Subject: Arc welding robots for colleges and public workshops

Hello,

We buy by tender for the state's technical colleges and its bus and rail workshops. They can't find enough welders, and want to train people on the machines that industry uses. We need a six-axis arc welding robot arm, complete with torch and wire feed, about 1,800 a year.

It should carry 3 kg at the tool flange and reach 1,434 mm from the first axis to the wrist centre, as our booths are laid out for that. It must return to a point within ±0.1 mm. The first three axes should reach 180°/s, the wrist 360°/s, and the arm should swing through at least 300°. It welds with 1.2 mm wire at up to 350 A, 60% duty. Learners must be able to teach it by leading the torch by hand.

Much of the work is inside frames. The last 400 mm of arm behind the wrist centre must pass between members 220 mm apart, and torch cables snagging on jigs must stop. Expect spatter and grinding dust.

Some arms go on stands with four M16 threads on a 260 mm square, others on concrete. The tool flange has six M4 threads on a 56 mm circle and a 6 mm pin. Our control cabinets take three-phase 200 V, 1.5 kVA. The complete arm, with anything it needs on the floor, must stay under 200 kg for our lifting gear.

It must hold its pose when power fails, and comply with ISO 10218-1. A college technician should be able to restore an axis's zero without measuring equipment. Tender rules don't let us depend on a single maker for motors or reducers.

We aim at €16,000 an arm, without cabinet and welding source. We assume you have what robot builders usually have: machining, gear cutting, sheet metal, welding, painting and assembly, with foundries, forges, moulders, die casters, extruders, heat treaters and electronics firms to call on.

Regards,
Equipment purchasing

**Design reasoning**

**What the frames and the learners ask for**

The narrow opening, the snagging cable and the hand-led torch all meet at the wrist, so I design from there back to the floor. Torch and hand-leading equipment take about 2.3 kg of the 3 kg. I size the drives for 3 kg on top of them, so that a heavier torch doesn't need another arm.

Reach comes from three lengths: 150 mm from axis 1 to the shoulder, a 614 mm lower arm, and an elbow offset of 200 mm with a 640 mm forearm. Stretched out, that is 150 + 614 + √(200² + 640²) = 1,434.5 mm.

**The torch cable goes through the arm**

A cable over the forearm is cheaper and easier to change, but it has to stand off in a loop to let the wrist turn, and that loop is what snags. I lead it from a feeder behind the elbow through the roll shaft (bore 49 mm), a guide bush (41 mm) and the last spindle (40 mm).

The cable has 64 mm² of copper. 350 A at 60% duty heats like 350 × √0.6 = 270 A without a break, or 4.2 A/mm². The supply to the feeder has 95 mm². At both ends of travel the torch cable twists by 150° + 200° over 0.83 m, so it is a wear part. One pinch screw under a cap holds its plug in the torch.

**A wrist that fits between frame members**

Nested drive shafts round the cable would make everything outside them larger. Motors directly on the bend axis would be far too wide: each would end at least 69 + 100 = 169 mm from the middle, 338 mm in all. So both 100 W wrist motors lie across the forearm, 252 and 346 mm behind the bend axis, and toothed belts under the side covers drive flat strain wave reducers. The forearm is 186 mm wide over its covers.

The near reducer bends the wrist. The far one turns the torch through four spur gears in the wrist's leg and a 24:48 bevel pair, which leaves the middle free for the cable. The price is a gear train with backlash. The idler axles therefore slide until each mesh has 0.01 mm, and shims set the bevel pair. About 1 mrad remains, or 0.04 mm at the contact tip, which lies 40 mm off the axis.

**Feeling a hand on the torch**

Motor current alone could show a push, but 20 N on the torch, 1.6 m from the shoulder, is only 32 N·m there, against an estimated 440 N·m of weight. Reducer friction could hide it. A hollow six-axis force sensor sits between flange and torch instead. A 12 mm phenolic disc keeps the welding current out of it. The sensor's short lead runs outside to the torch. Left free, it would stand at least 10 mm off the torch and could snag, so a strap ties it down between its plugs.

**Roll without play**

The roll motor sits under the cable and drives a 50:1 strain wave unit and a 38:60 spur pair. The centres are fixed, so the large gear's teeth are cut 0.12 mm thin and the pinion is split, with a ring spring that holds both flanks. I estimate 16 N·m of hold at the axis against 15.5 N·m from the wrist with the rated load, which is too close to call. With the extra 3 kg it is 20 N·m, and the flank changes over by 0.12 mm. Before release the ring spring must be made stronger and its hold measured.

**Shoulder, elbow and swing**

A forked lower arm would be stiffer, but its second leg would have to lie outside the elbow motor, which ends 178 mm from the middle. I use a single arm at one side and set the elbow housing back over the middle, so that the torch works in the plane of axis 1.

Swing and shoulder share one 1.6 kW motor and one cycloidal reducer type, which doubles the quantity bought and serves the price. The motor stands on the swing axis, so cables can't pass there. A hollow reducer with its motor alongside would free the centre, but would be a second type with another gear stage. The harness instead rolls in the ring-shaped room between the base's pedestal and drum, and allows ±170°.

**Torque and speed, axis by axis**

The weight torques are estimates with the extra 3 kg, still to be tested.

- Swing: it carries no weight torque. At full stretch the arm's inertia is about 60 kg·m² and the motor's rotor adds about 15, so the 1,200 N·m peak gives 16 rad/s² and 180°/s in 0.2 s.
- Shoulder: 440 N·m needed; 5 × 128 × 0.8 = 512 N·m from the motor, rated at 510.
- Elbow: 137 N·m needed; the reducer is rated at 167.
- Roll: 20 N·m needed, 24 rated.
- Bend: 17.8 N·m needed; 0.32 × 80 × 0.72 = 18.4 N·m available, rated at 18. This is the tightest axis: 1% on an estimate doesn't show that it holds, even with the extra load's centre at the flange face. Without the extra 3 kg the need falls by 3 × 9.81 × 0.2 = 5.9 N·m.
- Twist: 3 kg held 100 mm off the axis needs 2.9 N·m; the bevel pair allows 7.

At 5,000 rpm the large motors give 234°/s on both axes. For 180°/s the elbow motor must run at 30 × 121 = 3,630 rpm, and for 360°/s the roll and bend motors at 4,740 and 4,800 rpm. The twist motor also follows the bend axis. With both at 360°/s it needs 60 × 54 + 60 × 30 = 5,040 rpm. The rated 3,000 rpm would fall short on all four, so the order states top speeds: 5,000 rpm for the elbow motor and 6,000 rpm for the three smaller ones.

**Iron below, aluminium above**

Weight below the shoulder costs the motors little, so base and turret are iron, which is stiff and cheap. The castings above are A356 aluminium. At 1,800 a year, sand casting with cores suits the price: the forearm's closed motor room, cable passage and fork come out in one casting. Milling from solid would waste most of the block, and a pressure die couldn't form the closed rooms. Casting asks for draft, even walls and bosses under the screws. Both seats of the bend axis are bored in one clamping.

The spur gears and shafts made here are 42CrMo4, with the gears hobbed and hardened. Covers on the turret are laser-cut sheet.

The lower arm hangs on twelve M8 screws on a 174 mm circle. The peak asks 1,200 / (12 × 0.087) = 1,150 N of friction from each. Each head bears on only 69 mm² of cast aluminium, so I hold the preload to 12 kN, or 174 MPa there. At a friction of 0.15 that gives 1,800 N. But sand-cast A356 yields at about 165 MPa even in temper T6, so the heads may sink in and lose preload. They need hardened washers in wider counterbores, which the model lacks.

**Standing on a stand or on concrete**

The foot has four holes for M16 on the 260 mm square. With the arm over a corner, the peak shoulder torque alone pulls 1,200 / (0.26 × √2) = 3.3 kN on one screw. For concrete there is a 520 × 460 × 20 mm steel plate with six anchor holes, all clear of the foot.

**Dust, spatter and other cables**

Gaskets close the covers, felt closes the gap under the turret, and the motors in the open have sealed plugs. The arm harness runs in a conduit along the lower arm. The welding supply beside it has a leather sleeve and hangs slack at both joints, so it can still catch behind the elbow.

**Building it and setting it again**

The base goes on its plate, then reducer, turret, motor and lower arm. Elbow and forearm are built on the bench. Six long M6 screws from behind hold the forearm to the roll shaft, before the roll drive closes that access. Feeder, sensor and torch follow, and the covers go on last.

At each axis's zero a 5 mm pin enters both links; for the bend axis a forearm cover comes off first. A second battery plug lets the encoder pack be changed without losing the zeros.

**Check against the brief**

- Payload 3 kg: met by estimate with the torch counted in it, as bend then needs about 17.8 − 5.9 + 0.7 × 9.81 × 0.2 = 13.3 N·m of 18. The extra 3 kg isn't shown: bend has 1% in hand with it centred at the flange face, before the gaiter is counted, so wrist and torch must be weighed and the extra load cut to suit.
- Reach 1,434 mm: met.
- ±0.1 mm: to be tested.
- Speed: not shown under load. The top speeds in the order lie above what each axis needs, but the torque left above 3,000 rpm must be taken from the makers' curves.
- Swing 300°: met, 340°.
- 350 A at 60%, 1.2 mm wire: parts chosen for it; heating to be tested.
- Leading by hand: sensor fitted; to be tested with the controller.
- 220 mm opening: met, 186 mm; the gaiter's folds must keep within the 17 mm left on each side.
- Snagging: missed. It is met along the forearm, apart from the torch cable where it crosses the open fork; the slack supply bundle and the free-hanging wire guide behind the arm remain risks. The sensor lead is strapped to the torch, but still slopes in from the sensor's plug, and that has to be tried on jigs. Before release, a cloth gaiter must go over fork and wrist, and sprung retractors must draw in the supply bundle and the wire guide. The gaiter's cut and fixing, and the retractors' places, travel and pull, have still to be worked out, and the model has neither. Both have to be tried over the joints' full travel, with their weight and pull counted in the torques above; what bend can't carry of them comes off the extra 3 kg.
- Spatter and dust: to be tested.
- Stand and flange: met, with M16 holes on 260 mm, and six M4 threads on 56 mm with a 6 mm pin. On concrete, the anchors' pull has to be worked out for the floor.
- 200 V: met. 1.5 kVA: to be tested over a welding cycle, as the motors' ratings add up to 4.15 kW. Lifting at full stretch and 180°/s alone takes 440 × π / 0.8 = 1.7 kW, so the buyer has to say whether short peaks may pass the limit.
- Under 200 kg: met by estimate, 130 + 38 + 5.5 + 2.3 + 3.5 = 179 kg; gaiter and retractors must fit in the 21 kg left.
- Power failure: every motor has a brake; holding to be tested, once the order states the brakes' torque (440 / 128 = 3.4 N·m at the shoulder).
- ISO 10218-1: to be assessed with the cabinet. Axes 1 to 3 have padded stops; roll, bend and twist rely on the controller's limits. The torch has no enabling switch or emergency stop for hand-leading; the assessment must settle where they go.
- Zero setting: met, by pin.
- More than one maker: to be confirmed. Motors follow common frame sizes, but the cycloidal reducers' flanges are drilled to order, so a second maker must still agree to that.
- €16,000: not costed. Shared drives, one size of strain wave unit and sand castings serve it.

The thick places in the base's pedestal and in the turret's stop block and shoulder wall may hold small shrinkage voids. First castings should be cut open there.

design.py (build123d, millimetres) builds the pieces and their assembly, and ends with product, the parts list, where each made piece names the folder of its shop programs. Its other words: bodies: what moves as one, the first standing still; joins: how the copies of a body hold; joints: a tree, each at 0 in the pose drawn; couples: gears, screws, belts and cables; cables: drawn only; order: each copy with the way it comes from, and how far; show: about six seconds of the product at work; stands: false if it is held, hung or bolted down; mounted: what a wall, door or bench holds; yearly: how many are made in a year; spec: the ratings, loads, sizes and flows of such a product; drives: what moves each axis; tools: tool points with their payload; harnesses: wires and cables with their ends, holds and runs, cut to length. Part 1 of 5:

FILE: design.py
"""Six-axis arc welding robot, 3 kg and 1434 mm, with hollow wrist, wire feeder, force sensor and torch."""

import functools
import math
from bisect import bisect
from itertools import accumulate, pairwise
from types import SimpleNamespace as Sizes

from build123d import *


def polar(radius, angle, centre=(0, 0)):
    return (centre[0] + radius * math.cos(math.radians(angle)), centre[1] + radius * math.sin(math.radians(angle)))


def ring(diameter, count, first=0, centre=(0, 0)):
    return [polar(diameter / 2, first + 360 * k / count, centre) for k in range(count)]


def grid(us, vs):
    return [(u, v) for u in us for v in vs]


def mirrored(places):
    return [(u, -v) for u, v in places]


def box(u0, u1, v0, v1, radius):
    """The corners (u, v, radius) of a rounded rectangle."""
    return [(u0, v0, radius), (u1, v0, radius), (u1, v1, radius), (u0, v1, radius)]


# ---------------------------------------------------------------- axes
SHOULDER = (150, 450)  # ahead of axis 1, above the foot
ARM_LENGTH = 614
ELBOW_OFFSET = 200
FOREARM_LENGTH = 640
WRIST_OFFSET = 30
WRIST_LENGTH = 200
# Zero: arm over the front of the foot, lower arm upright, forearm level, wrist straight. Pitching down is positive.
POSE = dict(swing=90, shoulder=-2, elbow=55, roll=0, bend=37, twist=0)
# The elbow's range is against the lower arm; the controller also keeps it within -190 and 175 against the floor
LIMITS = dict(swing=(-170, 170), shoulder=(-90, 155), elbow=(-150, 85), roll=(-150, 150), bend=(-90, 135), twist=(-200, 200))

# ---------------------------------------------------------------- shop standards
PITCH = {3: 0.5, 4: 0.7, 5: 0.8, 6: 1, 8: 1.25, 10: 1.5, 12: 1.75, 16: 2, 36: 1.5}
CLEARANCE = {3: 3.4, 4: 4.5, 5: 5.5, 6: 6.6, 8: 9, 10: 11, 12: 13.5, 16: 18}
COUNTERBORE = {4: 8, 5: 10, 6: 11, 8: 15, 10: 18, 12: 20}
DRAFT = 1.5
LEAD_IN = 0.5
EDGE_BREAK = 0.4  # on cut edges that a hand meets; small pieces are tumbled instead
SLIP = 0.04  # off the diameter of a pilot
PRESS = 0.03  # on the diameter of a pressed shaft
SEAT = 0.008  # on the diameter of a bearing's tight seat, k5 or N7
NIP = 0.03  # a retainer is faced to its measured bearing, and presses it by this
GASKET_T, GASKET_GAP = 1, 0.8  # as cut, and squeezed
BACKLASH = 0.005  # off each gear's teeth, as the meshes are set
HOME_PIN = 5  # at an axis's zero, a pin of this size enters both of its links, and the encoder is set
# Diamond pins, by the hole that the head enters; its two lands lie across the line to the pilot or round pin
DIAMOND_PINS = {4: Sizes(shank=4, tight=0.015, sunk=6, head=6, land=0.7, play=0.015),
                6: Sizes(shank=6, tight=0.015, sunk=6, head=6, land=1, play=0.02),
                12: Sizes(shank=16, tight=0.02, sunk=12, head=12, land=2.5, play=0.03)}  # the foot holds it down by its shoulder
GREASE_PORT = 6  # the thread of nipples and outlet plugs
MIDDLE = [(0, 0)]

# ---------------------------------------------------------------- bought drives
# Servo motors: flange face at z = 0, shaft toward -z, sockets toward +x; stator, brake and encoder are where each ends.
LARGE_MOTOR = Sizes(square=130, corner=164, flange=12, stator=100, brake=132, encoder=165, brake_d=118, encoder_d=84, rotor_d=70,
                    pilot=110, pilot_h=5, holes=ring(145, 4, 45), screw=8, shaft=22, shaft_l=45, key=6, end_screw=6, socket=(18, 12))
MEDIUM_MOTOR = Sizes(square=100, corner=132, flange=10, stator=95, brake=125, encoder=158, brake_d=92, encoder_d=76, rotor_d=52,
                     pilot=95, pilot_h=3, holes=ring(115, 4, 45), screw=6, shaft=16, shaft_l=35, key=5, end_screw=5, socket=(12, 12))
SMALL_MOTOR = Sizes(square=40, corner=54, flange=5, stator=58, brake=80, encoder=100, brake_d=39, encoder_d=38, rotor_d=18,
                    pilot=30, pilot_h=2.5, holes=ring(46, 2, 45), screw=4, shaft=8, shaft_l=25, key=0, end_screw=0, socket=(15, 12))
ROLL_MOTOR = Sizes(**{**vars(SMALL_MOTOR), "stator": 70, "brake": 92, "encoder": 112, "socket": (12, 12)})
SOCKET_HEIGHT, SHAFT_FLAT = 3, 0.5
# Two-stage cycloidal reducers: output face at z = 0, spur gears on top.
LARGE_CYCLO = Sizes(flange_d=189, flange=(22, 46), pilot=160, case=(6, 56), carrier_d=135, carrier=65, gears=(66, 76), bore=36, pinion=18,
                    planet=48, case_holes=ring(174, 12), case_threads=ring(174, 12, 15), case_screw=8, out_holes=ring(86, 8), out_screw=10,
                    out_depth=22, face_ring=115, motor=-32, ratio=129, case_pin=[polar(87, 127.5)], out_pin=[polar(43, 22.5)], home=[polar(87, 307.5)])
SMALL_CYCLO = Sizes(flange_d=145, flange=(17, 37), pilot=120, case=(6, 46), carrier_d=105, carrier=55, gears=(56, 64), bore=24, pinion=14,
                    planet=37, case_holes=ring(133, 12, 15), case_threads=[], case_screw=6, out_holes=ring(62, 6), out_screw=10,
                    out_depth=20, face_ring=36, motor=105, ratio=121, case_pin=[(0, -66.5)], out_pin=[polar(31, 30)], home=[(0, 66.5)])
O_CORD, O_GROOVE, THIN_CORD, THIN_GROOVE = 2.5, (3.4, 2), 2, (3, 1.5)
PILOT_CORD, PILOT_GAP, HEAD_ROOM = 2, 1.6, 103  # the O-ring under a motor's pilot; the bore for a large carrier's screw heads
# Strain wave units of size 17: output face at z = 0, input on top.
WAVE = Sizes(boss=38, pilot=63, nose=7, seat=17, back=24, cap=27, cap_d=56, flange_d=79, holes=ring(71, 6, 30), out_holes=ring(27, 6),
             out_screw=5, out_depth=9, shaft_end=42)
WAVE_CENTRE = 10  # the centring bore in the output face

# ---------------------------------------------------------------- floor plate and base
PLATE, PLATE_T = box(-260, 260, -300, 160, 6), 20
ANCHORS, ANCHOR_D = grid((-225, 225), (-265, -70, 125)), 22  # for the floor's M20, all beside the foot
PLATE_EYES = grid((-100, 100), (-70,))  # threads for lifting eyes, under the foot; they also hold the plate on the mill
FOOT, FOOT_T, FOOT_SEAT = 300, 18, 16
FOOT_OUTLINE = box(-FOOT / 2, FOOT / 2, -FOOT / 2, FOOT / 2, 8)
FOOT_HOLES = grid((-130, 130), (-130, 130))
FOOT_PINS = grid((-100, 100), (-138,))
FOOT_JACKS = grid((-138, 138), (-92, 92))  # threads that lift the foot off its pins
DRUM_R, DRUM_TOP, DRUM_IN, PEDESTAL_R, BASE_FLOOR = 149.5, 172, 139, 99, 9
DRUM_RIM = DRUM_R - 3.6  # at the top, with its draft
SWING_FACE = 190  # output face of reducer 1
PEDESTAL_TOP = SWING_FACE - LARGE_CYCLO.flange[1]
CUP_FLOOR = (103, 111)  # under the spur gears
HOLDING_HOLES = LARGE_CYCLO.case_holes[::4]  # outside the grease seal; they run through and hold the casting on the mill
PANEL_Y, PANEL_T, BOX_HALF, BOX_TOP = 220, 4, 114, 134  # connector box
PANEL, PANEL_WINDOW = box(-110, 110, 6, 130, 8), box(-96, 96, 22, 122, 6)
PANEL_SCREWS = grid((-103, 103), (15, 68, 121))
# Bulkhead housings of sizes 16B and 6B, so that neither cable fits the other's; contacts: diameter and places.
SOCKETS = dict(Power=Sizes(at=(70, 70), size=(43, 113), cutout=(35, 86), holes=grid((-16, 16), (-51.5, 51.5)),
                           contacts=[(4, grid((-7, 7), (6, 15, 24, 33))), (1.6, grid(range(-10, 11, 4), range(-30, -9, 5)))]),
               Signal=Sizes(at=(10, 70), size=(43, 80), cutout=(35, 52), holes=grid((-16, 16), (-35, 35)),
                            contacts=[(1.6, grid(range(-9, 10, 6), range(-15, 16, 6)))]))
SOCKET_BACK, SOCKET_SCREWS = 14, [(s.at[0] + u, s.at[1] + v) for s in SOCKETS.values() for u, v in s.holes]
BOARD_AT, BOARD_SIZE, BOARD_T, BOARD_HOLES, STANDOFF = (-36.5, 69), (56, 86), 1.6, grid((-23, 23), (-38, 38)), 12
BATTERY_AT, BATTERY_SIZE, BATTERY_HOLES = (-80, 77), (29, 56, 17), grid((0,), (-33, 33))
EARTH_AT, BASE_DRAIN = (-80, 31), [(0, 190)]
BASE_EARTH, BASE_EARTH_SEAT = (0, 96), 104
SWING_STOP, SWING_LUG = 170.5, Sizes(end=212, plinth=145, top=171, pad=158.5)  # the dog meets a padded lug at this angle
SWING_INLET = Sizes(angle=165, z=119, seat=147.2)  # a drilled rib leads the grease in under reducer 1
SWING_HOME, SKIRT_SEAL = [(0, 154)], (283, 291, 4)
LOOP_R, LOOP_ANGLES = 119, (60, 150)  # the harness's rolling loop: held on the base, held on the turret
BASE_TIE_SEAT = 14

# ---------------------------------------------------------------- turret
SKIRT_BOTTOM, DECK = 175, (209, 218)
SKIRT = [(0, SKIRT_BOTTOM), (150, SKIRT_BOTTOM), (150, 200, 12), (137, 229, 14), (0, 250)]
UNDER_SKIRT = [(0, 160), (141, 160), (141, 197, 8), (135, DECK[0], 5), (76, DECK[0], 6), (74, SWING_FACE - 4), (0, SWING_FACE - 4)]
# Rows along z: x from, x to, y from, y to, fullness (far, near), parting.
NECK = [(222, -116, 130, -112, 122, (2.2, 2.2), 0), (245, -108, 148, -92, 122, (2.4, 2.8), 0), (275, -96, 170, -78, 126, (2.7, 3.6), 0),
        (310, -66, 198, -72, 135, (3, 4.5), 0), (350, -8, 224, -64, 150, (3.6, 5.5), 0), (400, 42, 243, -62, 168, (4.5, 6), 0),
        (440, 52, 248, -62, 170, (5, 6), 0), (548, 52, 248, -62, 170, (5, 6), 0)]
NECK_ROOM = [(DECK[1], -104, 116, -102, 112, (2.2, 2.2), 0), (245, -98, 138, -82, 113, (2.4, 2.8), 0), (275, -86, 160, -69, 117, (2.7, 3.6), 0),
             (310, -54, 188, -62, 126, (3, 4.5), 0), (350, 6, 214, -52, 141, (3.3, 5.5), 0), (395, 56, 228, -44, 156, (3.5, 6), 0)]
COWL_R, COWL_CUT = 98, [(108, 268, 60), (150, 226, 3), (200, 226, 3), (200, 570, 3), (71, 570, 3)]  # the far side leans in
COWL_ROOM = [(*SHOULDER, 89), (100, 499, 20), (134, 388, 54)]  # for motor 2 and its plugs
WELL = box(-69, 70, -69, 76, 14)  # for motor 1
WELL_MOUTH = [(-69, 268, 6), (70, 268, 30), (70, 560, 3), (-69, 560, 3)]
MOTOR_PAD = box(-59, 59, -59, 59, 12)
SHOULDER_FACE = -58  # output face of reducer 2
REAR_BOX, REAR_HALF, LID_SEAT = box(-207, -72, 196, 275, 8), 100, 272
SIDE_BOX = [(-158, 186, 12), (24, 182, 40), (60, 216, 40), (71, 283, 16), (8, 346, 34), (-69, 273, 12), (-158, 273, 10)]
SIDE_FACE, COVER_T = -174, 2.5
SIDE_COVER = [(-88, 190, 3), (22, 187, 36), (55, 218, 36), (66, 281, 12), (8, 339, 30), (-67, 268, 16), (-88, 268, 3)]
SIDE_SCREWS = [(-80, 198), (20, 198), (56, 277), (0, 319), (-80, 260)]
SIDE_PLATE, SIDE_PLATE_SCREWS = box(-153, -89, 191, 268, 5), grid((-145, -97), (199, 260))
BLANK_AT, BLANK_HOLE = (-31, 260), 20
LID, LID_WINDOW = box(-202, -74, -96, 96, 8), box(-184, -79.5, -76, 76, 12)
LID_SCREWS = grid((-193, -135, -84), (-86, 86)) + [(-193, 0)]
INLET, INLET_HEIGHT, INLET_WALL = box(-122, -72, -56, 16, 5), 54, 4  # welding supply
INLET_ROOM, INLET_SCREWS, INLET_AT = box(-115, -76, -43, 3, 9), grid((-97,), (-49.5, 9.5)), (-20, 304)
LUG, LUG_TOP, LUG_FACE = [(-24, 300, 6), (62, 300, 6), (58, 361, 6), (-12, 361, 6)], 358, -100
LUG_SCREWS = grid((0, 23), (-87.5,))
SHIPPING = Sizes(t=10, radius=10, back=-54, toe=-101, foot=(-58, 36), leg=(-58, -16), heights=(68, 94), eye=(-34, 58), eye_d=11)
DOG_SEAT, DOG_T, DOG_SUNK, DOG_STEM, DOG_HEAD = 152, 26, 13, 10, 39  # half widths
DOG = [(-DOG_STEM, 148, 3), (DOG_STEM, 148, 3), (DOG_STEM, 180, 8), (DOG_HEAD, 180, 4), (DOG_HEAD, 217, 4), (-DOG_HEAD, 217, 4),
       (-DOG_HEAD, 180, 4), (-DOG_STEM, 180, 8)]
DOG_SCREWS, DOG_PIN = grid((-26, 26), (197,)), [(0, 197)]
# The lower arm's flanks meet two pads on one cast block, half a degree past each end of its range: middle and angle of each seat
SHOULDER_STOPS, STOP_BLOCK_FACE = [((57, 371), 84.5), ((117, 333), 30.5)], -122
STOP_BLOCK = [(44, 280, 6), (84, 280, 10), *((*polar(15, angle + turn, seat), 3) for seat, angle in SHOULDER_STOPS[::-1] for turn in (-90, 90))]
STOP_HOLLOW_AT, STOP_HOLLOW = (78, 327), [(0, -48), (21.5, -48, 6), (24, 1), (0, 1)]  # it evens the section for casting
# Grease leaves reducers 1 and 2 on the motor's side, between two screw heads: place and seat
SWING_OUTLET, SHOULDER_OUTLET = ((20, 209), 150), ((170, -38.5), 540)
CONDUIT_OUT = Sizes(angle=45, at=(39, -146, 307))
BUNDLE_OUT, BUNDLE_D = Sizes(angle=-9, at=(62, -146, 254)), 28
TURRET_TIE_SEAT = 180
BOX_DRAINS, WELL_DRAIN = grid((-170,), (-60, 60)), [(-20, 222.5)]  # both lead outside
WELL_DRAIN_SEAT = 133  # the spot face on which its drill starts
WELL_WINDOW, WELL_GROMMET, WELL_PASS, WELL_BUNDLE = box(66, 91, 224, 258, 9), (-79, -70), (78.5, 241), 12  # for the leads of motors 1 and 2

# ---------------------------------------------------------------- lower arm
ARM_PARTING = -114
ARM_SEAT = SHOULDER_FACE - LARGE_CYCLO.flange[1]
ELBOW_FACE = -85  # output face of reducer 3
ARM = [(z, -half, half, near, far, (8, 4.5), ARM_PARTING) for z, half, near, far in
       [(15, 76, -136, -106), (60, 72, -150, -103), (110, 66, -153, -101), (170, 64, -153, -93), (240, 63, -153, -86), (420, 61, -153, -86),
        (500, 60, -148, -86), (560, 60, -137, -87), (605, 58, -126, -89)]]
SHOULDER_HUB = [(0, -ARM_SEAT - 2), (98.5, -ARM_SEAT - 2), (99, -ARM_PARTING), (98, 128, 6), (78, 130, 5), (68, 146, 16), (0, 150)]
SHOULDER_ROOM = [(0, 90), (77, 90), (76, 116), (70, 124, 4), (61, 138, 6), (0, 140)]
ELBOW_HUB = [(0, 80), (69, 80, 3), (71, -ARM_PARTING), (70, 131, 10), (0, 132)]
ARM_RECESS, ARM_RECESS_FLOOR, ARM_SCREW_SEAT = 86, -104, -123
ARM_FLANK_SCREWS = LARGE_CYCLO.case_threads[1:5:3]  # these two lie in the flanks, and have a boss round them
ARM_POCKETS = [([(-48, 112, 8), (48, 112, 8), (48, 164, 8), (-48, 164, 8)], -128),  # ribbed side
               ([(-49, 196, 8), (44, 196, 8), (-49, 286, 8)], -141), ([(49, 203, 8), (49, 391, 8), (-48, 297, 8)], -141),
               ([(-49, 308, 8), (44, 398, 8), (-49, 398, 8)], -141), ([(-47, 430, 8), (47, 430, 8), (47, 478, 8), (-47, 478, 8)], -137),
               ([(-46, 487, 8), (46, 487, 8), (46, 538, 8), (-46, 538, 8)], -129)]
ARM_DRAINS = [((8, 214), 1), ((8, 456), 4)]  # and their pockets; they also hold the casting on the mill
SCOOP = [(0, 30), (26, 45, 20), (44, 85, 80), (44, 125, 80), (24, 165, 20), (0, 175)]  # hollow for the conduit: radius, height
SCOOP_Y = -184
ARM_GREASE, ARM_GREASE_SEAT = [(-26, -42)], -146
CLAMP_SEAT, CLAMP_X, CLAMP_HEIGHTS, CLAMP_SPAN = -155, 8, (180, 414), 26
CONDUIT_D, CONDUIT_UP, SLEEVE_D, SLEEVE_AT, STRAP_LEAN = 35, 21, 62, (0, 76), 12

# ---------------------------------------------------------------- elbow housing and axis 4
ELBOW_SEAT = ELBOW_FACE + SMALL_CYCLO.flange[1]
ELBOW_MOTOR_SEAT, ELBOW_MOTOR_RECESS = ELBOW_FACE + SMALL_CYCLO.motor, 136
ELBOW_WEB = [(0, 0, 77), (100, 24, 20), (80, 64, 20)]  # circles that the outline runs round
ELBOW_BODY = [(70, 0, 18), (162, 0, 24), (176, 36, 40), (176, 135, 20), (150, 205, 18), (58, 205, 18), (58, 100, 30), (70, 62, 30)]
ELBOW_HALF, ROLL_WALL, ROLL_FACE = 65, (100, 110), 160
ELBOW_BARREL = [(0, 50), (69, 56, 6), (76, 110, 200), (78, ROLL_FACE), (0, ROLL_FACE)]
ELBOW_POCKET = [(35, 79, 3), (80, 79, 6), (80, 8, 6), (156, 8, 16), (168, 38, 30), (168, 80, 6), (97, 80, 6), (97, 205, 4), (35, 205, 4)]
GEAR_MODULE, ROLL_TEETH, ROLL_GEAR_W, ROLL_PINION_W = 1.5, (38, 60), 17, 9.5
ROLL_BACKLASH = 0.12  # off the roll gear's teeth, as its centres are fixed
# The roll pinion is a scissor gear: its loose half is wound on, and holds both flanks against the weight of wrist and tool
SCISSOR = Sizes(pivot=12, play=0.06, clip=(9, 18.5, 1.1), room=(45, 4.2), wire=4, width=6, radius=19, gap=32, wound=7, pin=4, pin_at=20)
SCISSOR_PINS = [polar(SCISSOR.pin / 2, side * (SCISSOR.gap / 2 - 90), polar(SCISSOR.pin_at, side * SCISSOR.gap / 2)) for side in (-1, 1)]
PINION_HOLES, PINION_WEB = [(v, u) for u, v in WAVE.out_holes], 4
ROLL_AXIS = (0, ELBOW_OFFSET)
ROLL_DRIVE = (0, ELBOW_OFFSET - GEAR_MODULE * sum(ROLL_TEETH) / 2)
ROLL_GEAR_X = ROLL_WALL[0] + WAVE.seat
ROLL_BEARING, ROLL_SEAL, ROLL_BORE = (80, 120, 16), (95, 112, 8), 49
BORE_SEAL = (45, 52, 4)  # between gear room and cable bore, on axes 4 and 6
RETAINER_D, RETAINER_T, RETAINER_RIM, RETAINER_HOLES = 158, 15, 2, ring(140, 8, 22.5)  # the rim centres it on the bearing
ROOT_FACE, ROOT_PILOT, ROOT_R = 179, 3, 71.5
ROOT_HOLES, ROLL_GEAR_HOLES, ROOT_PIN = ring(66, 6), ring(66, 3, 30), [polar(33, 90)]
GUIDE_D, GUIDE_BORE, GUIDE_L, ROLL_SEAT, ADAPTER_T = 78, 41, 28, 80, 19
GUIDE_GROOVE, WAVE_GROOVE = 4, 12.5  # the middles of the O-rings
GUIDE_SUNK = 0.2  # the flange of reducer 4 laps the guide bush and keeps it in, but bears on the housing alone
ROLL_GREASE = [((123, 106), ELBOW_HALF - 1), ((123, ELBOW_OFFSET), 75)]  # inlet and outlet, with their seats
ROLL_HOME = [(0, 64)]
CABLE_BOX = [(70, 120, 9), (110, 89, 9), (146, 132, 24), (143, 264, 18), (86, 268, 30), (51, 252, 12), (57, 196, 30), (86, 146, 14)]
CABLE_BOX_ROOM = [(72.5, 124, 9), (113, 92.5, 9), *CABLE_BOX[2:]]  # a thicker wall takes the gland
CABLE_BOX_SEAT, CABLE_BOX_HEADS, CABLE_BOX_TOP, SHELL = -82, -122, -166, 4
CABLE_BOX_SCREWS = [(136, 140), (133, 253), (63, 244)]
CABLE_WINDOW, ELBOW_TIE_AT, PLUG_TIE_AT = box(68, 96, 190, 232, 10), (112, 150), (122, 212)
BOX_GROMMET, BOX_PASSES = (-73, -64), dict(arm=((85, 203), 10), wrist=((78, 221), 8))
CONDUIT_IN = Sizes(angle=232, at=(91.5, -138, 106.5))
ELBOW_STOPS, ELBOW_STOP_SEAT = [(142, 66), (29, 100)], -82  # the lower arm meets each 2 degrees past the range
STOP_LUG, STOP_LUG_BACK = [(57, 78, 14), (96, 118, 18), (*ELBOW_STOPS[1], 14)], 9 - ELBOW_HALF  # it carries the rear buffer
ELBOW_GREASE, ELBOW_GREASE_SEAT = [(-11, 0)], -75  # outlet
ELBOW_GROMMET, GROMMET_D, GROMMET_WALL = (140, 45), 26, 9
LIFTING_EYE, LIFTING_LUG = (146, 288), 12  # its thickness suits a shackle for 0.75 t, EN 13889
SHELF, SHELF_SCREWS = 80, grid((-28, 6), (-32, 4))
BRACKET = Sizes(t=4, radius=5, half=62, ends=(-185, 30), cheek=[(-150, 60), (-84, 14), (-50, 60)])
FEEDER_SCREWS, FEEDER, FEEDER_NOSE = grid((-170, -62), (-41, 41)), box(-182, -43, 124, 256, 16), 24
GAS_FITTING = Sizes(at=(12, ELBOW_OFFSET), seat=-27, thread=(10, 1), rise=19, reach=38)
GAS_VALVE, WIRE_INLET, FEEDER_SOCKET = box(-156, -126, 136, 164, 4), (16, 220), (-40, -15, 244)

# ---------------------------------------------------------------- forearm
BEND_AXIS, TIP_R = (FOREARM_LENGTH, 0), 50
FOREARM = [(225, -65, 28), (345, 307, 400), (*BEND_AXIS, TIP_R), (285, 298, -300), (229, -34, 32)]
FOREARM_SIDE, FORK_HALF, FORK_START, BELT_FLOOR, RIM = 72, 53, 468, 64, 9
# Rows along x: z from, z to, half width.
HUMP = [(x, low, high, -half, half, n, 0) for x, low, high, half, n in
        [(186, -52, 42, 58, 2.6), (220, -60, 46, 63, 3), (260, -60, 49, 65, 3.2), (350, -60, 44, 66, 3.4), (450, -55, 37, 66, 3.6), (500, -45, 24, 64, 3.6)]]
PASSAGE = [(x, -25, high, -half, half, n, 0) for x, high, half, n in
           [(203, 30, 42, 3), (235, 37, 48, 3), (270, 39, 50, 3), (350, 35, 51, 3.2), (450, 29, 50, 3.4), (480, 27, 48, 3.4)]]
ROOT_FLANGE = [(0, ROOT_FACE), (ROOT_R, ROOT_FACE), (ROOT_R, 190, 4), (0, 197)]
MOTOR_ROOM = [(205, -86, 20), (385, -86, 60), (460, -74, 8), (460, -31, 6), (205, -31, 6)]
PULLEY = Sizes(teeth=20, pitch=5, d=30.7, root=26.4, root_r=1.6, tip_r=0.5, tip_angle=8.15, flange_d=35, flange=2, width=13, y=74)  # HTD 5M
BELT_LENGTHS, BELT_W, BELT_T, WRIST_MOTOR_Z = dict(bend=615, twist=800), 9, 1.7, -55
BELT_SPAN = {axis: (length - PULLEY.teeth * PULLEY.pitch) / 2 for axis, length in BELT_LENGTHS.items()}
WRIST_MOTORS = {axis: (FOREARM_LENGTH - math.sqrt(span**2 - WRIST_MOTOR_Z**2), WRIST_MOTOR_Z) for axis, span in BELT_SPAN.items()}
SIDES = dict(bend=("-Y", -1), twist=("+Y", 1))
WRIST_OUT, WEB = 45, 5  # output faces of reducers 5 and 6, and what their screws clamp
DRIVE_SEAT = WRIST_OUT + WAVE.seat
MOTOR_PLATE, MOTOR_PLATE_T, MOTOR_PLATE_SLOTS = (80, 42), 5, grid((-32,), (-12, 12)) + grid((32,), (-5, 5))  # a key passes the belt
COVER_TOP, COVER_SCREW_SEAT = 92, 79
COVER_SCREWS = [(202, -50), (308, -88), (407, -83), (503, -67.5), (598, -52), (685, 0), (598, 39), (499, 23), (406, 8.5), (310, -6)]
WRIST_GROMMET = (438, -17)  # in the passage's floor, far enough ahead of axis 4 for the harness to take its twist
HAND_WINDOWS = dict(bend=box(214, 338, -77, -33, 8), twist=[(344, -77, 8), (452, -70, 8), (452, -33, 8), (344, -33, 8)])  # at the plugs

# ---------------------------------------------------------------- wrist
TWIST_AXIS = (0, WRIST_OFFSET)
WHEEL_TEETH, TRANSFER_TEETH, BEVEL_TEETH, BEVEL_FACE = 30, 27, (24, 48), 7
# The idlers stand off the train's line. Their axles slide in wide holes until each mesh has 0.01 of backlash, and are clamped there;
# shims set the bevel pair to the same. That leaves 1 mrad at the flange, or 0.04 at the contact tip
TRAIN_TEETH, TRAIN_ACROSS, IDLER_HOLE = [WHEEL_TEETH, WHEEL_TEETH, WHEEL_TEETH, TRANSFER_TEETH], [0, 3, -3, 0], 7.5
TRAIN_SPANS = [GEAR_MODULE * (a + b) / 2 for a, b in pairwise(TRAIN_TEETH)]
TRAIN_STEPS = [0, *accumulate(math.sqrt(span**2 - (b - a) ** 2) for span, (a, b) in zip(TRAIN_SPANS, pairwise(TRAIN_ACROSS)))]
TRAIN_ANGLE = math.degrees(math.asin(WRIST_OFFSET / TRAIN_STEPS[-1]))


def on_train(along, across=0):
    return polar(across, TRAIN_ANGLE + 90, polar(along, TRAIN_ANGLE))


TRAIN = [on_train(*place) for place in zip(TRAIN_STEPS, TRAIN_ACROSS)]
APEX = TRAIN[-1][0]
LEG_R = 33
LEG = [(*TRAIN[0], LEG_R), (*TRAIN[-1], LEG_R)]
LEG_HALF, LEG_GAP, NEAR_LEG_IN, GEAR_FLOOR, GEAR_Y, GEAR_W, GEAR_PLATE_T = 50, 21, -36, 34, 37.5, 7, 6
GEAR_PLATE_SCREWS = [on_train(along, across) for along, across in grid((22.5, 67, 110), (-25, 25))]
GEAR_PLATE_PINS = [on_train(32, -26.5), on_train(100.5, 26.5)]
BARREL_R, BARREL = 55, (120, 178)
SPINDLE_BEARING, SPINDLE_SEAL, SPINDLE_SEAT, SPINDLE_BORE, TAIL_SEAT = (60, 78, 10), (68, 80, 6), 166, 40, 122
LEG_BEARING, LEG_SEAL, LEG_SEAL_SEAT, IDLER_BEARING, PINION_HUB = (40, 50, 6), (50, 58, 4), 5, (10, 19, 5), 26
LEG_SHOULDER, LEG_FLOAT = 42.5, 0.5  # on the sun gear, clear of the inner ring: it keeps the bearing in the warm leg
PINION_SHIM, SPINDLE_SHIM = (10.1, 12.8, 0.5), (74.5, 77.8, 0.5)
AXLE = Sizes(foot=24, foot_y=43, sunk=1.5, head_sunk=2.3)  # the pinion's foot is sunk into the gear plate
HUB_END = AXLE.foot_y - PINION_SHIM[2]
IDLER_BEARINGS, PINION_BEARINGS = (HUB_END - 10, HUB_END - 5), (HUB_END - 12, HUB_END - 5)
# Between the pinion's inner rings, so that the force which presses the axle in passes no ball
PINION_SPACER = (*PINION_SHIM[:2], PINION_BEARINGS[1] - PINION_BEARINGS[0] - IDLER_BEARING[2])
TWIST_INLET, TWIST_OUTLET = [(134, 0)], [(39.5, 0)]  # grease goes in at the bevel gears and out behind the sun gear
BEND_HOME = [polar(TRAIN_SPANS[0], 30)]  # through the far cheek's hole a key reaches the first idler's screw
BEVEL_BORE, BEVEL_BACK, NUT_D, NUT_T, NUT_THREAD = 48, 158, 68, 6, (58, 1)
BEVEL_PIN, BEVEL_TURN, NUT_SCREW, LEG_CAP = [(0, BEVEL_BACK - 3)], 180 / BEVEL_TEETH[1], [(0, NUT_T / 2)], (47, 6.5)
NOSE_R, NOSE_END, NOSE_HOLES = 57, 197, ring(96, 6, 30)
HOME_SLOT, HOME_SLOT_L = box(-62, -49, -HOME_PIN / 2, HOME_PIN / 2, 2), 7  # the pin lies across nose ring and sensor adapter
FLANGE_HOLES, FLANGE_PIN = ring(56, 6), [polar(28, 90)]  # tool flange: six M4 on 56, pin 6 H7

# ---------------------------------------------------------------- sensor and torch, from the flange
TOOL_ADAPTER_T, SENSOR_D, SENSOR_END, SENSOR_HOLES = 10, 112, 38, ring(98, 6, 30)
INSULATOR_D, INSULATOR_END, INSULATOR_HOLES, TORCH_HOLES = 94, 50, ring(82, 6, 20), ring(52, 4, 45)
TORCH_D, TORCH_END, TOOL_BORE = 72, 234, 32
# The torch cable's plug goes in from behind, and a screw under a cap pinches the torch's slit socket on it
CABLE_PLUG = Sizes(d=16, boot_d=30, boot=70, pin=(40, 98), socket=(74, 102), screw=(12.5, 86), screw_seat=5, cap_seat=31)
SENSOR_SOCKETS = [(SENSOR_D / 2 + 3, 29), (TORCH_D / 2 + 4, 140)]  # on the sensor and on the torch
LEAD_STRAP = Sizes(start=96, width=8, t=2, eye=41, bore=3.9)  # ties the sensor lead to the torch, clear of the torch's cap
# The neck is a conductor in an insulating tube and a dead jacket
NECK_TUBE = Sizes(bore=8, conductor=15, insulation=16.4, d=18, start=205, first=60, radius=80, angle=22, last=32, flare=34)
NECK_SEAT = Sizes(cone=19, face=222, collar_d=27, collar=(223, 227), key=3, thread=(30, 1.5), nut=(212, 230), nut_d=34, grip_d=39)
NECK_THREAD, LINER = (12, 15), (1.6, 4)
HOLDER_L, HOLDER_TAIL, HOLDER_FLATS, TIP_THREAD, GAS_BORE, NOZZLE_D = 30, 13, 9, 6, 6.5, 25
# The nozzle's insulator, between two threaded sleeves
BUSH_L, BUSH_COLLAR, BUSH_THREADS, BUSH_WALL, NOZZLE_THREAD, FINE_PITCH = 14, 3, (14, 22), (15.6, 19.4), 9, 1
STOP_D, STOP_H, STOP_FLOOR = 26, 24, 14
BUFFER = Sizes(outline=box(0, 52, -12, 12, 2), t=10, holes=grid((34, 46), (0,)))  # solid where it is struck, and screwed on beyond
TIE_MOUNT = Sizes(length=30, width=14, height=8, floor=3, bar=10)
GLAND = Sizes(d=42, length=16, thread=36, thread_l=7, bore=29, seal=13.5)

# ---------------------------------------------------------------- frames of the links
BASE = Pos(0, 0, PLATE_T)
TURRET = BASE * Rot(0, 0, POSE["swing"] - 90)
LOWER = TURRET * Pos(SHOULDER[0], 0, SHOULDER[1]) * Rot(0, POSE["shoulder"], 0)
ELBOW = LOWER * Pos(0, 0, ARM_LENGTH) * Rot(0, POSE["elbow"], 0)
FORE = ELBOW * Pos(0, 0, ELBOW_OFFSET) * Rot(POSE["roll"], 0, 0)
WRIST = FORE * Pos(FOREARM_LENGTH, 0, 0) * Rot(0, POSE["bend"], 0)
SPINDLE = WRIST * Pos(0, 0, WRIST_OFFSET) * Rot(POSE["twist"], 0, 0)
FLANGE = SPINDLE * Pos(WRIST_LENGTH, 0, 0)
UPRIGHT = Plane((0, 0, 0), x_dir=(0, 0, 1), z_dir=(0, 1, 0))
WAYS = {"+X": (1, 0, 0), "-X": (-1, 0, 0), "+Y": (0, 1, 0), "-Y": (0, -1, 0), "+Z": (0, 0, 1), "-Z": (0, 0, -1)}


# ================================================================ shapes
def cross_section(x, y0, y1, z0, z1, n, mid, slope):
    """The outline across X at x: y0 to y1 wide at height mid, z0 to z1 high. n: 2 an ellipse, 3 full, 6 nearly square; (above, below) if they differ. Both halves lean in from mid by slope, the draft."""
    y, half, edges = (y0 + y1) / 2, (y1 - y0) / 2, []
    for high, power in zip((z1 - mid, z0 - mid), n if isinstance(n, tuple) else (n, n)):
        lean = min(slope * abs(high), 0.6 * half)
        turns = [k * math.pi / 400 for k in range(401)]
        rise = [abs(math.sin(t)) ** (2 / power) if 0 < k < 400 else 0 for k, t in enumerate(turns)]
        fine = [Vector(x, y + (half - lean * r) * math.copysign(abs(math.cos(t)) ** (2 / power), math.cos(t)), mid + high * r) for t, r in zip(turns, rise)]
        run = [0, *accumulate((b - a).length for a, b in zip(fine, fine[1:]))]
        spots = [(bisect(run, s := run[-1] * k / 12) - 1, s) for k in range(1, 12)]
        points = [fine[0], *(fine[i] + (fine[i + 1] - fine[i]) * ((s - run[i]) / (run[i + 1] - run[i])) for i, s in spots), fine[-1]]
        ways = [Vector(0, -lean, way * high).normalized() * (run[-1] / 12) for way in (1, -1)]
        edges.append(Edge.make_spline(points, ways, parameters=list(range(13)), scale=False))
    return Wire(edges)


def rounded(s, depth, how):
    """Rows that close the end s over depth: a "dome", a barrel about "y" or "z" (which narrows at its tip, for draft), or "flat" with an edge of that radius."""
    x, y0, y1, z0, z1, n, mid = s
    y, out = (y0 + y1) / 2, []
    for f in (0.12, 0.2, 0.3, 0.4, 0.5, 0.6, 0.7, 0.8, 0.87, 0.93, 0.97, 0.99, 1):
        fy, fz = {"dome": (f, f), "y": (1, f), "z": (f, 1 - (1 - f) ** 4 * 1.3), "flat": (1, 1)}[how]
        edge = abs(depth) * (1 - f) * (how == "flat")
        out.append((x + depth * (1 - math.sqrt(1 - f * f)), y + (y0 - y) * fy + edge, y + (y1 - y) * fy - edge, mid + (z0 - mid) * fz + edge, mid + (z1 - mid) * fz - edge, n, mid))
    return out


def even(rows):
    """Rows at even steps, on curves that pass through the given ones and never overshoot them: a loft through uneven sections bulges."""
    flat = [(*r[:5], *(r[5] if isinstance(r[5], tuple) else (r[5], r[5])), r[6]) for r in rows]
    steps = [math.hypot(b[0] - a[0], max(abs(v - u) for u, v in zip(a[1:5], b[1:5]))) for a, b in zip(flat, flat[1:])]
    rates = [[(v - u) / h for u, v in zip(a, b)] for a, b, h in zip(flat, flat[1:], steps)]
    slopes = [rates[0], *([2 * p * q / (p + q) if p * q > 0 else 0 for p, q in zip(a, b)] for a, b in zip(rates, rates[1:])), rates[-1]]
    out, count = [], min(max(round(sum(steps) / 15), 20), 40)
    for i in range(count):
        s, k = i * sum(steps) / (count - 1), 0
        while k < len(steps) - 1 and s > steps[k]:
            s, k = s - steps[k], k + 1
        t, h = s / steps[k], steps[k]
        r = [(1 + 2 * t) * (1 - t) ** 2 * a + t * (1 - t) ** 2 * h * p + t * t * (3 - 2 * t) * b + t * t * (t - 1) * h * q for a, b, p, q in zip(flat[k], flat[k + 1], slopes[k], slopes[k + 1])]
        out.append((*r[:5], (r[5], r[6]), r[7]))
    return out


def lofted(rows, at, barrel=0):
    """A smooth solid through rows (x, y0, y1, z0, z1, n, mid) along the plane's x; barrel closes its end with that radius."""
    rows = even(rows[:-1] + rounded(rows[-1], -barrel, "z")[::-1] if barrel else rows)
    near = [(rows[max(k - 1, 0)], rows[min(k + 1, len(rows) - 1)]) for k in range(len(rows))]
    steep = [min(math.hypot(1, max(abs(b[1] - a[1]), abs(b[2] - a[2])) / (b[0] - a[0])), 4) for a, b in near]
    return Solid.make_loft([at * cross_section(*r, math.tan(math.radians(DRAFT)) * s) for r, s in zip(rows, steep)])


def cornered(corners, inset=0):
    """The circles (u, v, radius) that round a counter-clockwise polygon's corners; a hollow corner's radius is negative."""
    circles = []
    for before, corner, after in zip(corners[-1:] + corners[:-1], corners, corners[1:] + corners[:1]):
        here = Vector(*corner[:2])
        a, b = (here - Vector(*before[:2])).normalized(), (Vector(*after[:2]) - here).normalized()
        hand = math.copysign(1, a.cross(b).Z)
        radius = hand * max(corner[2] - hand * inset, min(corner[2], 3)) if len(corner) > 2 else 0
        centre = here + Vector(-a.Y - b.Y, a.X + b.X) * ((inset + radius) / (1 + a.dot(b)))
        circles.append((centre.X, centre.Y, radius))
    return circles


def shrunk(circles, inset):
    return [(u, v, radius - inset) for u, v, radius in circles]


def contour(circles):
    """The face inside arcs of the circles and the tangents between them."""
    turns = [math.atan2(v1 - v0, u1 - u0) - math.asin((r1 - r0) / math.hypot(u1 - u0, v1 - v0))
             for (u0, v0, r0), (u1, v1, r1) in zip(circles, circles[1:] + circles[:1])]
    touch = lambda circle, turn: Vector(circle[0] + circle[2] * math.sin(turn), circle[1] - circle[2] * math.cos(turn))
    edges = []
    for k, circle in enumerate(circles):
        if circle[2]:
            sweep = (turns[k] - turns[k - 1]) % math.copysign(math.tau, circle[2])
            edges.append(Edge.make_three_point_arc(*(touch(circle, turns[k - 1] + sweep * f) for f in (0, 0.5, 1))))
        edges.append(Edge.make_line(touch(circle, turns[k]), touch(circles[(k + 1) % len(circles)], turns[k])))
    return Face(Wire(edges))


def point(axis, level, u=0, v=0):
    """(u, v) are (y, z) on a face across X, (x, z) across Y and (x, y) across Z."""
    return {"X": (level, u, v), "Y": (u, level, v), "Z": (u, v, level)}[axis[-1]]


def spot(way, level, at=(0, 0), turn=0):
    """A place on a face that looks along way, with z pointing out of it."""
    return Plane(point(way, level, *at), x_dir=(0, 1, 0) if way[1] == "X" else (1, 0, 0), z_dir=WAYS[way]).location * Rot(0, 0, turn)


def spots(way, level, places):
    return [spot(way, level, at) for at in places]


def around(centre, places):
    return [(centre[0] + u, centre[1] + v) for u, v in places]


def slanted(port):
    """The place of a port whose axis rises by its angle from +x."""
    return Pos(port.at) * Rot(0, 90 - port.angle, 0)


def slab(circles, start, end, axis="Y", draft=0, edge=0):
    """An outline drawn out along an axis, narrowing by the draft, with its far edge rounded."""
    plane = {"X": Plane.YZ, "Y": Plane.XZ, "Z": Plane.XY}[axis]
    up = (end > start) != (axis == "Y")
    with BuildPart(mode=Mode.PRIVATE) as block:
        extrude(contour(circles), abs(end - start), dir=(0, 0, 1), taper=draft)
        if edge:
            fillet(block.faces().sort_by(Axis.Z)[-1].edges(), edge)
    return Pos(point(axis, start)) * plane.location * (block.solid() if up else block.solid().mirror(Plane.XY))


def turned(profile, place=Pos()):
    """A solid of revolution from corners (radius, z) or (radius, z, fillet)."""
    return place * Solid.revolve(Plane.XZ * contour(cornered(profile)), 360, Axis.Z)


def tube(bore, outside, z0, z1, edge=0):
    """The profile of a ring or disc, with its edges broken."""
    a, b = bore / 2, outside / 2
    if not edge:
        return [(a, z0), (b, z0), (b, z1), (a, z1)]
    inner = [(a + edge, z1), (a, z1 - edge), (a, z0 + edge), (a + edge, z0)] if bore else [(0, z1), (0, z0)]
    return [(b - edge, z0), (b, z0 + edge), (b, z1 - edge), (b - edge, z1), *inner]


def boss(way, top, at, diameter, height):
    """A cast boss, with draft."""
    return turned([(0, -height), (diameter / 2 + height * 0.035, -height), (diameter / 2, 0), (0, 0)], spot(way, top, at))


def tooth_flank(teeth, backlash):
    """Points (radius, half angle) up an involute flank of 20 degrees."""
    pitch, pressure = GEAR_MODULE * teeth / 2, math.radians(20)
    base, root, tip = pitch * math.cos(pressure), pitch - 1.25 * GEAR_MODULE, pitch + GEAR_MODULE
    involute = lambda angle: math.tan(angle) - angle
    half = lambda r: (math.pi * GEAR_MODULE / 2 - backlash) / (2 * pitch) + involute(pressure) - involute(math.acos(min(base / r, 1)))
    return [(r, math.degrees(half(r))) for r in (root, pitch, tip)]


def spur_outline(teeth, backlash):
    flank, edges = tooth_flank(teeth, backlash), []
    for k in range(teeth):
        middle = 360 * k / teeth
        rise, fall = [polar(r, middle - a) for r, a in flank], [polar(r, middle + a) for r, a in flank[::-1]]
        edges += [Edge.make_three_point_arc(*rise), Edge.make_line(rise[2], fall[0]), Edge.make_three_point_arc(*fall),
                  Edge.make_line(fall[2], polar(flank[0][0], middle + 360 / teeth - flank[0][1]))]
    return Face(Wire(edges))


# ================================================================ machined features
# Each works on the open BuildPart and is noted with its piece, so that the machine programs take the same sizes.
NOTED = []


def piece(make):
    """Builds a piece once, and keeps its machined features with it."""
    @functools.cache
    @functools.wraps(make)
    def build(*sizes):
        NOTED.append([])
        shape = make(*sizes)
        shape.features = NOTED.pop()
        return shape
    return build


def note(kind, **sizes):
    if NOTED:
        NOTED[-1].append(Sizes(kind=kind, **sizes))


def sink(places, profile):
    with Locations(*places):
        add(turned(profile), mode=Mode.SUBTRACT, clean=False)


def revolved(profile):
    revolve(Plane.XZ * contour(cornered(profile)), Axis.Z)
    note("turn", profile=profile)


def drilled(way, level, at, d, depth, countersink=0):
    mouth = [(d / 2, (d - countersink) / 2), (countersink / 2, 0)] if countersink else [(d / 2, 0)]
    sink(spots(way, level, at), [(0, -depth), (d / 2, -depth), *mouth, (0, 0)])
    note("drill", way=way, level=level, at=at, d=d, depth=depth, countersink=countersink)


def tapped(way, level, at, m, depth, through=False):
    core, run_out = (m - PITCH[m]) / 2, depth + 2 * PITCH[m]
    end = [(0, -depth)] if through else [(0, -run_out - 0.36 * core), (core, -run_out), (core, -depth)]
    sink(spots(way, level, at), [*end, (m / 2, -depth), (m / 2, 0), (0, 0)])
    note("tap", way=way, level=level, at=at, d=m, depth=depth, through=through)


def reamed(way, level, at, d, depth, through=False):
    core = d / 2 - 0.1
    end = [(0, -depth)] if through else [(0, -depth - 1 - 0.36 * core), (core, -depth - 1), (core, -depth)]
    sink(spots(way, level, at), [*end, (d / 2, -depth), (d / 2, 0), (0, 0)])
    note("ream", way=way, level=level, at=at, d=d, depth=depth, through=through)


def bored(way, level, at, d, depth, cored=0, fit=False):
    """A flat-bottomed bore or spot face; a fit has a lead-in. cored: the hole that is there before."""
    mouth = [(d / 2, -LEAD_IN), (d / 2 + LEAD_IN, 0)] if fit else [(d / 2, 0)]
    sink(spots(way, level, at), [(0, -depth), (d / 2, -depth), *mouth, (0, 0)])
    note("bore", way=way, level=level, at=at, d=d, depth=depth, cored=cored, fit=fit)


def counterbored(way, level, at, m, sunk, depth):
    bored(way, level, at, COUNTERBORE[m], sunk)
    drilled(way, level - sunk * sum(WAYS[way]), at, CLEARANCE[m], depth - sunk)


def pocketed(way, level, circles, depth):
    add(slab(circles, level, level - depth * sum(WAYS[way]), way[1]), mode=Mode.SUBTRACT, clean=False)
    note("pocket", way=way, level=level, circles=circles, depth=depth)


def ported(port, depth):
    """A spot face and an M36 x 1.5 thread for a gland."""
    sink([slanted(port)], [(0, -depth), (GLAND.thread / 2, -depth), (GLAND.thread / 2, 0), (GLAND.d / 2 + 1, 0), (GLAND.d / 2 + 1, 5), (0, 5)])
    note("port", port=port, depth=depth)


def grooved(d, middle):
    """The groove for a thin O-ring in a rim."""
    width, depth = THIN_GROOVE
    sink([Pos()], tube(d - 2 * depth, d + 2, middle - width / 2, middle + width / 2))
    note("groove", d=d - 2 * depth, middle=middle, width=width)


def grease_port(way, seat, at, depth):
    """A spot face and a thread for a nipple or a plug, through a wall of that depth."""
    bored(way, seat + 3 * sum(WAYS[way]), at, 12, 3)
    tapped(way, seat, at, GREASE_PORT, depth, through=True)


def jigged(places, m, depth, passage=0):
    """Threads at any slant, made in a jig; passage: the depth to which the drill runs on."""
    core, end = (m - PITCH[m]) / 2, passage or depth + 2 * PITCH[m]
    sink(places, [(0, -end - 0.6 * core), (core, -end), (core, -depth), (m / 2, -depth), (m / 2, 1), (0, 1)])
    note("jig", places=places, d=m, depth=depth, drilled=end)


def ground(radius, start, end, inside=False):
    """Marks a turned seat that is ground last."""
    note("grind", radius=radius, start=start, end=end, inside=inside)


def hobbed(teeth, z0, z1, backlash=BACKLASH):
    with BuildSketch(Plane.XY.offset(z0)) as gaps:
        Circle(GEAR_MODULE * (teeth / 2 + 2))
        add(spur_outline(teeth, backlash), mode=Mode.SUBTRACT)
    extrude(gaps.sketch, z1 - z0, dir=(0, 0, 1), mode=Mode.SUBTRACT)
    note("hob", teeth=teeth, start=z0, end=z1, backlash=backlash)


# ================================================================ castings
def beside_dog(side, radius):
    """A point of the lug's flank, which lies along the dog as that meets its pad."""
    heading = 90 - side * (180 - SWING_STOP)
    return polar(side * (DOG_STEM + BUFFER.t), heading + 90, polar(radius, heading))


def buffer_holes(seats, z=0):
    return [seat * Pos(*hole, z) for seat in seats for hole in BUFFER.holes]


def drafted(corners, start, level, end, axis):
    """A cast block that has this outline at level."""
    return slab(shrunk(cornered(corners), -abs(level - start) * math.tan(math.radians(DRAFT))), start, end, axis, DRAFT)


SWING_BUFFERS = [Pos(*beside_dog(side, DOG_SEAT), SWING_LUG.pad) * Rot(0, 0, 90 - side * (180 - SWING_STOP)) * Rot(side * (90 - DRAFT), 0, 0)
                 for side in (-1, 1)]
SHOULDER_BUFFERS = [spot("-Y", STOP_BLOCK_FACE, seat, angle) * Rot(0, 90 - DRAFT, 0) for seat, angle in SHOULDER_STOPS]
SWING_NIPPLE = Rot(0, 0, SWING_INLET.angle) * spot("+X", SWING_INLET.seat, (0, SWING_INLET.z))


@functools.cache
def base_skin():
    with BuildPart() as skin:
        add(turned([(0, 0), (DRUM_R - 0.3, 0), (DRUM_RIM, DRUM_TOP), (0, DRUM_TOP)]))
        add(slab(cornered(box(-BOX_HALF, BOX_HALF, 40, PANEL_Y + 5, 10)), 0, BOX_TOP, "Z", 1.1, 5))
        fillet(skin.edges(Select.NEW), 4)
        add(slab(cornered(FOOT_OUTLINE), 0, FOOT_T, "Z", DRAFT, 2))
        add(slab(cornered(box(-30, 30, DRUM_IN, SWING_LUG.end + 3, 6)), BOX_TOP - 5, SWING_LUG.plinth, "Z", 10))
        lug = [(*beside_dog(side, radius), 2) for side, radius in ((1, DRUM_IN - 4), (1, SWING_LUG.end), (-1, SWING_LUG.end), (-1, DRUM_IN - 4))]
        add(drafted(lug, BOX_TOP, SWING_LUG.pad, SWING_LUG.top, "Z"))
    return skin.part

@functools.cache
def base_room():
    """Ring-shaped cable room, grease cup, connector box and the pedestal's hollow"""
    with BuildPart() as room:
        add(turned([(0, CUP_FLOOR[1]), (72, CUP_FLOOR[1], 10), (77, PEDESTAL_TOP), (PEDESTAL_R, PEDESTAL_TOP), (PEDESTAL_R, BASE_FLOOR, 5),
                    (DRUM_IN + 2, BASE_FLOOR, 5), (DRUM_IN, DRUM_TOP + 20), (0, DRUM_TOP + 20)]))
        add(slab(cornered(box(-97, 97, BASE_FLOOR - 1, BOX_TOP - 8, 8)), 101, PANEL_Y - 14))
        add(slab(cornered(PANEL_WINDOW), PANEL_Y - 20, PANEL_Y + 20))
        add(boss("+Z", BASE_TIE_SEAT + 2, polar(LOOP_R, LOOP_ANGLES[0]), 22, 10), mode=Mode.SUBTRACT)
        sink([SWING_NIPPLE], tube(0, 16, PEDESTAL_R - SWING_INLET.seat - 3, 0))
        add(turned(tube(0, 12, -80, -64), SWING_NIPPLE))  # the niche into which the rib's drilling opens
        add(boss("+Y", 3 - DRUM_IN, *SWING_HOME, 14, 6), mode=Mode.SUBTRACT)
        add(boss("+Y", BASE_EARTH_SEAT + 2, BASE_EARTH, 16, 10), mode=Mode.SUBTRACT)
        add(turned([(0, -20), (92, -20), (91, CUP_FLOOR[0] + 8, 6), (80, CUP_FLOOR[0] + 8, 4), (72, CUP_FLOOR[0], 6), (0, CUP_FLOOR[0])]))
        with Locations(*HOLDING_HOLES):
            add(turned(tube(0, 13, -20, CUP_FLOOR[0] + 9)))
    return room.part


@piece
def make_base():
    unit, tie = LARGE_CYCLO, [polar(LOOP_R, LOOP_ANGLES[0])]
    with BuildPart() as base:
        add(base_skin())
        add(base_room(), mode=Mode.SUBTRACT)
        drilled("-Z", 0, FOOT_HOLES, CLEARANCE[16], FOOT_T)
        reamed("-Z", 0, FOOT_PINS, 12, FOOT_T, through=True)
        tapped("-Z", 0, FOOT_JACKS, 8, FOOT_T, through=True)
        drilled("-Z", 0, BASE_DRAIN, 6, BASE_FLOOR)
        drilled("+Z", PEDESTAL_TOP + 3, HOLDING_HOLES, unit.case_screw - PITCH[unit.case_screw], 36)
        bored("+Z", PEDESTAL_TOP, MIDDLE, unit.pilot, 11, cored=150, fit=True)
        tapped("+Z", PEDESTAL_TOP, unit.case_holes, unit.case_screw, 18)
        reamed("+Z", PEDESTAL_TOP, mirrored(unit.case_pin), 6, 6)
        bored("+Z", FOOT_SEAT + 3, FOOT_HOLES, 32, 3)
        bored("+Z", BASE_TIE_SEAT + 3, tie, 25, 3)
        tapped("+Z", BASE_TIE_SEAT, tie, 5, 9)
        jigged(buffer_holes(SWING_BUFFERS), 5, 7.5)
        split(bisect_by=Plane.XZ.offset(-PANEL_Y), keep=Keep.TOP)
        tapped("+Y", PANEL_Y, PANEL_SCREWS, 5, 11)
        sink([spot("+Y", BASE_EARTH_SEAT, BASE_EARTH)], tube(0, 20, 0, 3))
        tapped("+Y", BASE_EARTH_SEAT, [BASE_EARTH], 4, 8.5)
        reamed("-Y", 3 - DRUM_R, SWING_HOME, HOME_PIN, 5)
        jigged([SWING_NIPPLE], GREASE_PORT, 9, passage=66)
    return base.part


@functools.cache
def turret_skin():
    with BuildPart() as skin:
        add(lofted(NECK, UPRIGHT, barrel=COWL_R))
        add(turned(SKIRT, Rot(0, 0, 180)))
        fillet(skin.edges(Select.NEW), 8)
        add(slab(cornered(COWL_CUT), -150, 300, "X"), mode=Mode.SUBTRACT)
        add(slab(cornered(SIDE_BOX), 0, SIDE_FACE, draft=1.1))
        add(slab(cornered(LUG), 0, LUG_FACE, draft=1.1, edge=3))
        add(drafted(STOP_BLOCK, 0, STOP_BLOCK_FACE, STOP_BLOCK_FACE, "Y"))
        sink([spot("-Y", STOP_BLOCK_FACE, STOP_HOLLOW_AT)], STOP_HOLLOW)
        add(boss("+Y", SWING_OUTLET[1], SWING_OUTLET[0], 20, 20))
        for side in (-1, 1):
            add(slab(cornered(REAR_BOX), 0, side * REAR_HALF, draft=1.1, edge=4))
            add(slab(cornered(box(120, DOG_SEAT + 3, SKIRT_BOTTOM + 1, 218, 5)), 0, side * (DOG_HEAD + 4), draft=DRAFT, edge=3))
    return skin.part


@functools.cache
def turret_room():
    """Motor well, cowl, cable boxes and the hollow under the skirt"""
    swing_seat, shoulder_seat = SWING_FACE - LARGE_CYCLO.motor, SHOULDER_FACE - LARGE_CYCLO.motor
    with BuildPart() as motors:
        add(lofted(NECK_ROOM, UPRIGHT))
        add(slab(cornered(COWL_CUT, -8), -150, 300, "X"), mode=Mode.SUBTRACT)
        add(slab(cornered(box(-140, -60, -140, 140, 3)), 200, 420, "Z"), mode=Mode.SUBTRACT)
        add(slab(cornered(box(-140, 70, -140, WELL[0][1], 3)), 200, 420, "Z"), mode=Mode.SUBTRACT)
        sink([spot("+Y", 0, SHOULDER)], tube(0, 2 * COWL_R - 2, -80, shoulder_seat - 9))
        add(slab(cornered(WELL), DECK[1] - 1, WELL_MOUTH[0][1] + 30, "Z"))
        add(slab(cornered(WELL_MOUTH), WELL[0][1], 140))
        add(slab(cornered(box(-125, -50, LID_SEAT + 3, 340, 3)), WELL[0][1], 140))
        add(slab(COWL_ROOM, 140, shoulder_seat - 5, edge=3))
        add(slab(cornered(MOTOR_PAD), DECK[0], swing_seat, "Z"), mode=Mode.SUBTRACT)
        add(Pos(SHOULDER[0], 0, SHOULDER[1]) * slab(cornered(MOTOR_PAD), shoulder_seat - 10, shoulder_seat), mode=Mode.SUBTRACT)
        add(turned(tube(0, HEAD_ROOM - 5, -15, 5), spot("+Z", swing_seat)))
        add(turned(tube(0, HEAD_ROOM - 5, -15, 5), spot("+Y", shoulder_seat, SHOULDER)))
    with BuildPart() as cables:
        add(slab(cornered(SIDE_BOX, 11), 0, SIDE_FACE - 15))  # behind the well it runs on to the parting, which evens the floor
        add(slab(cornered(box(-100, 80, 170, 360, 3)), 1, -77), mode=Mode.SUBTRACT)
        for at in SIDE_SCREWS + SIDE_PLATE_SCREWS:
            add(boss("+Y", SIDE_FACE + 18, at, 14, 18), mode=Mode.SUBTRACT)
        add(slab(cornered(box(-198, -79, 205, LID_SEAT - 10, 5)), -REAR_HALF + 8, REAR_HALF - 8))
        add(slab(cornered(LID_WINDOW), LID_SEAT - 20, LID_SEAT + 20, "Z"))
        add(slab(cornered(WELL_WINDOW), -95, -20, "X"))
        add(turned(UNDER_SKIRT, Rot(0, 0, 180)))
        for at in LARGE_MOTOR.holes:
            add(boss("-Z", DECK[0] - 12, at, 18, 14), mode=Mode.SUBTRACT)
        add(boss("-Z", TURRET_TIE_SEAT - 2, polar(LOOP_R, LOOP_ANGLES[1]), 18, 40), mode=Mode.SUBTRACT)
        add(slab(cornered(box(-116, -70, 48, 96, 6)), DECK[0] - 5, DECK[1] + 2, "Z"), mode=Mode.SUBTRACT)  # carries and feeds that boss
        add(slab(cornered(box(123, 160, -DOG_HEAD, DOG_HEAD, 5)), SKIRT_BOTTOM + 9, 215, "Z"), mode=Mode.SUBTRACT)
        add(boss("+Y", SWING_OUTLET[1], SWING_OUTLET[0], 15, 85), mode=Mode.SUBTRACT)
        add(motors.part)
    return cables.part


def carrier_seat(way, back, face, centre, pin):
    """Where a large reducer's carrier is screwed on, from inside its motor's pilot bore."""
    unit, motor, out = LARGE_CYCLO, LARGE_MOTOR, sum(WAYS[way])
    seat, step = face + out * unit.motor, motor.pilot_h + PILOT_GAP
    bored(way, face + 3 * out, [centre], unit.carrier_d, 3, fit=True)
    bored(way, face, [centre], 40, 18)
    drilled(way, face, around(centre, unit.out_holes), CLEARANCE[unit.out_screw], 18)
    reamed(way, face, around(centre, pin), 6, 6)
    bored(back, seat, [centre], motor.pilot, step, cored=40, fit=True)
    bored(back, seat + out * step, [centre], HEAD_ROOM, 18 - step, cored=40)
    tapped(back, seat, around(centre, motor.holes), motor.screw, 15)
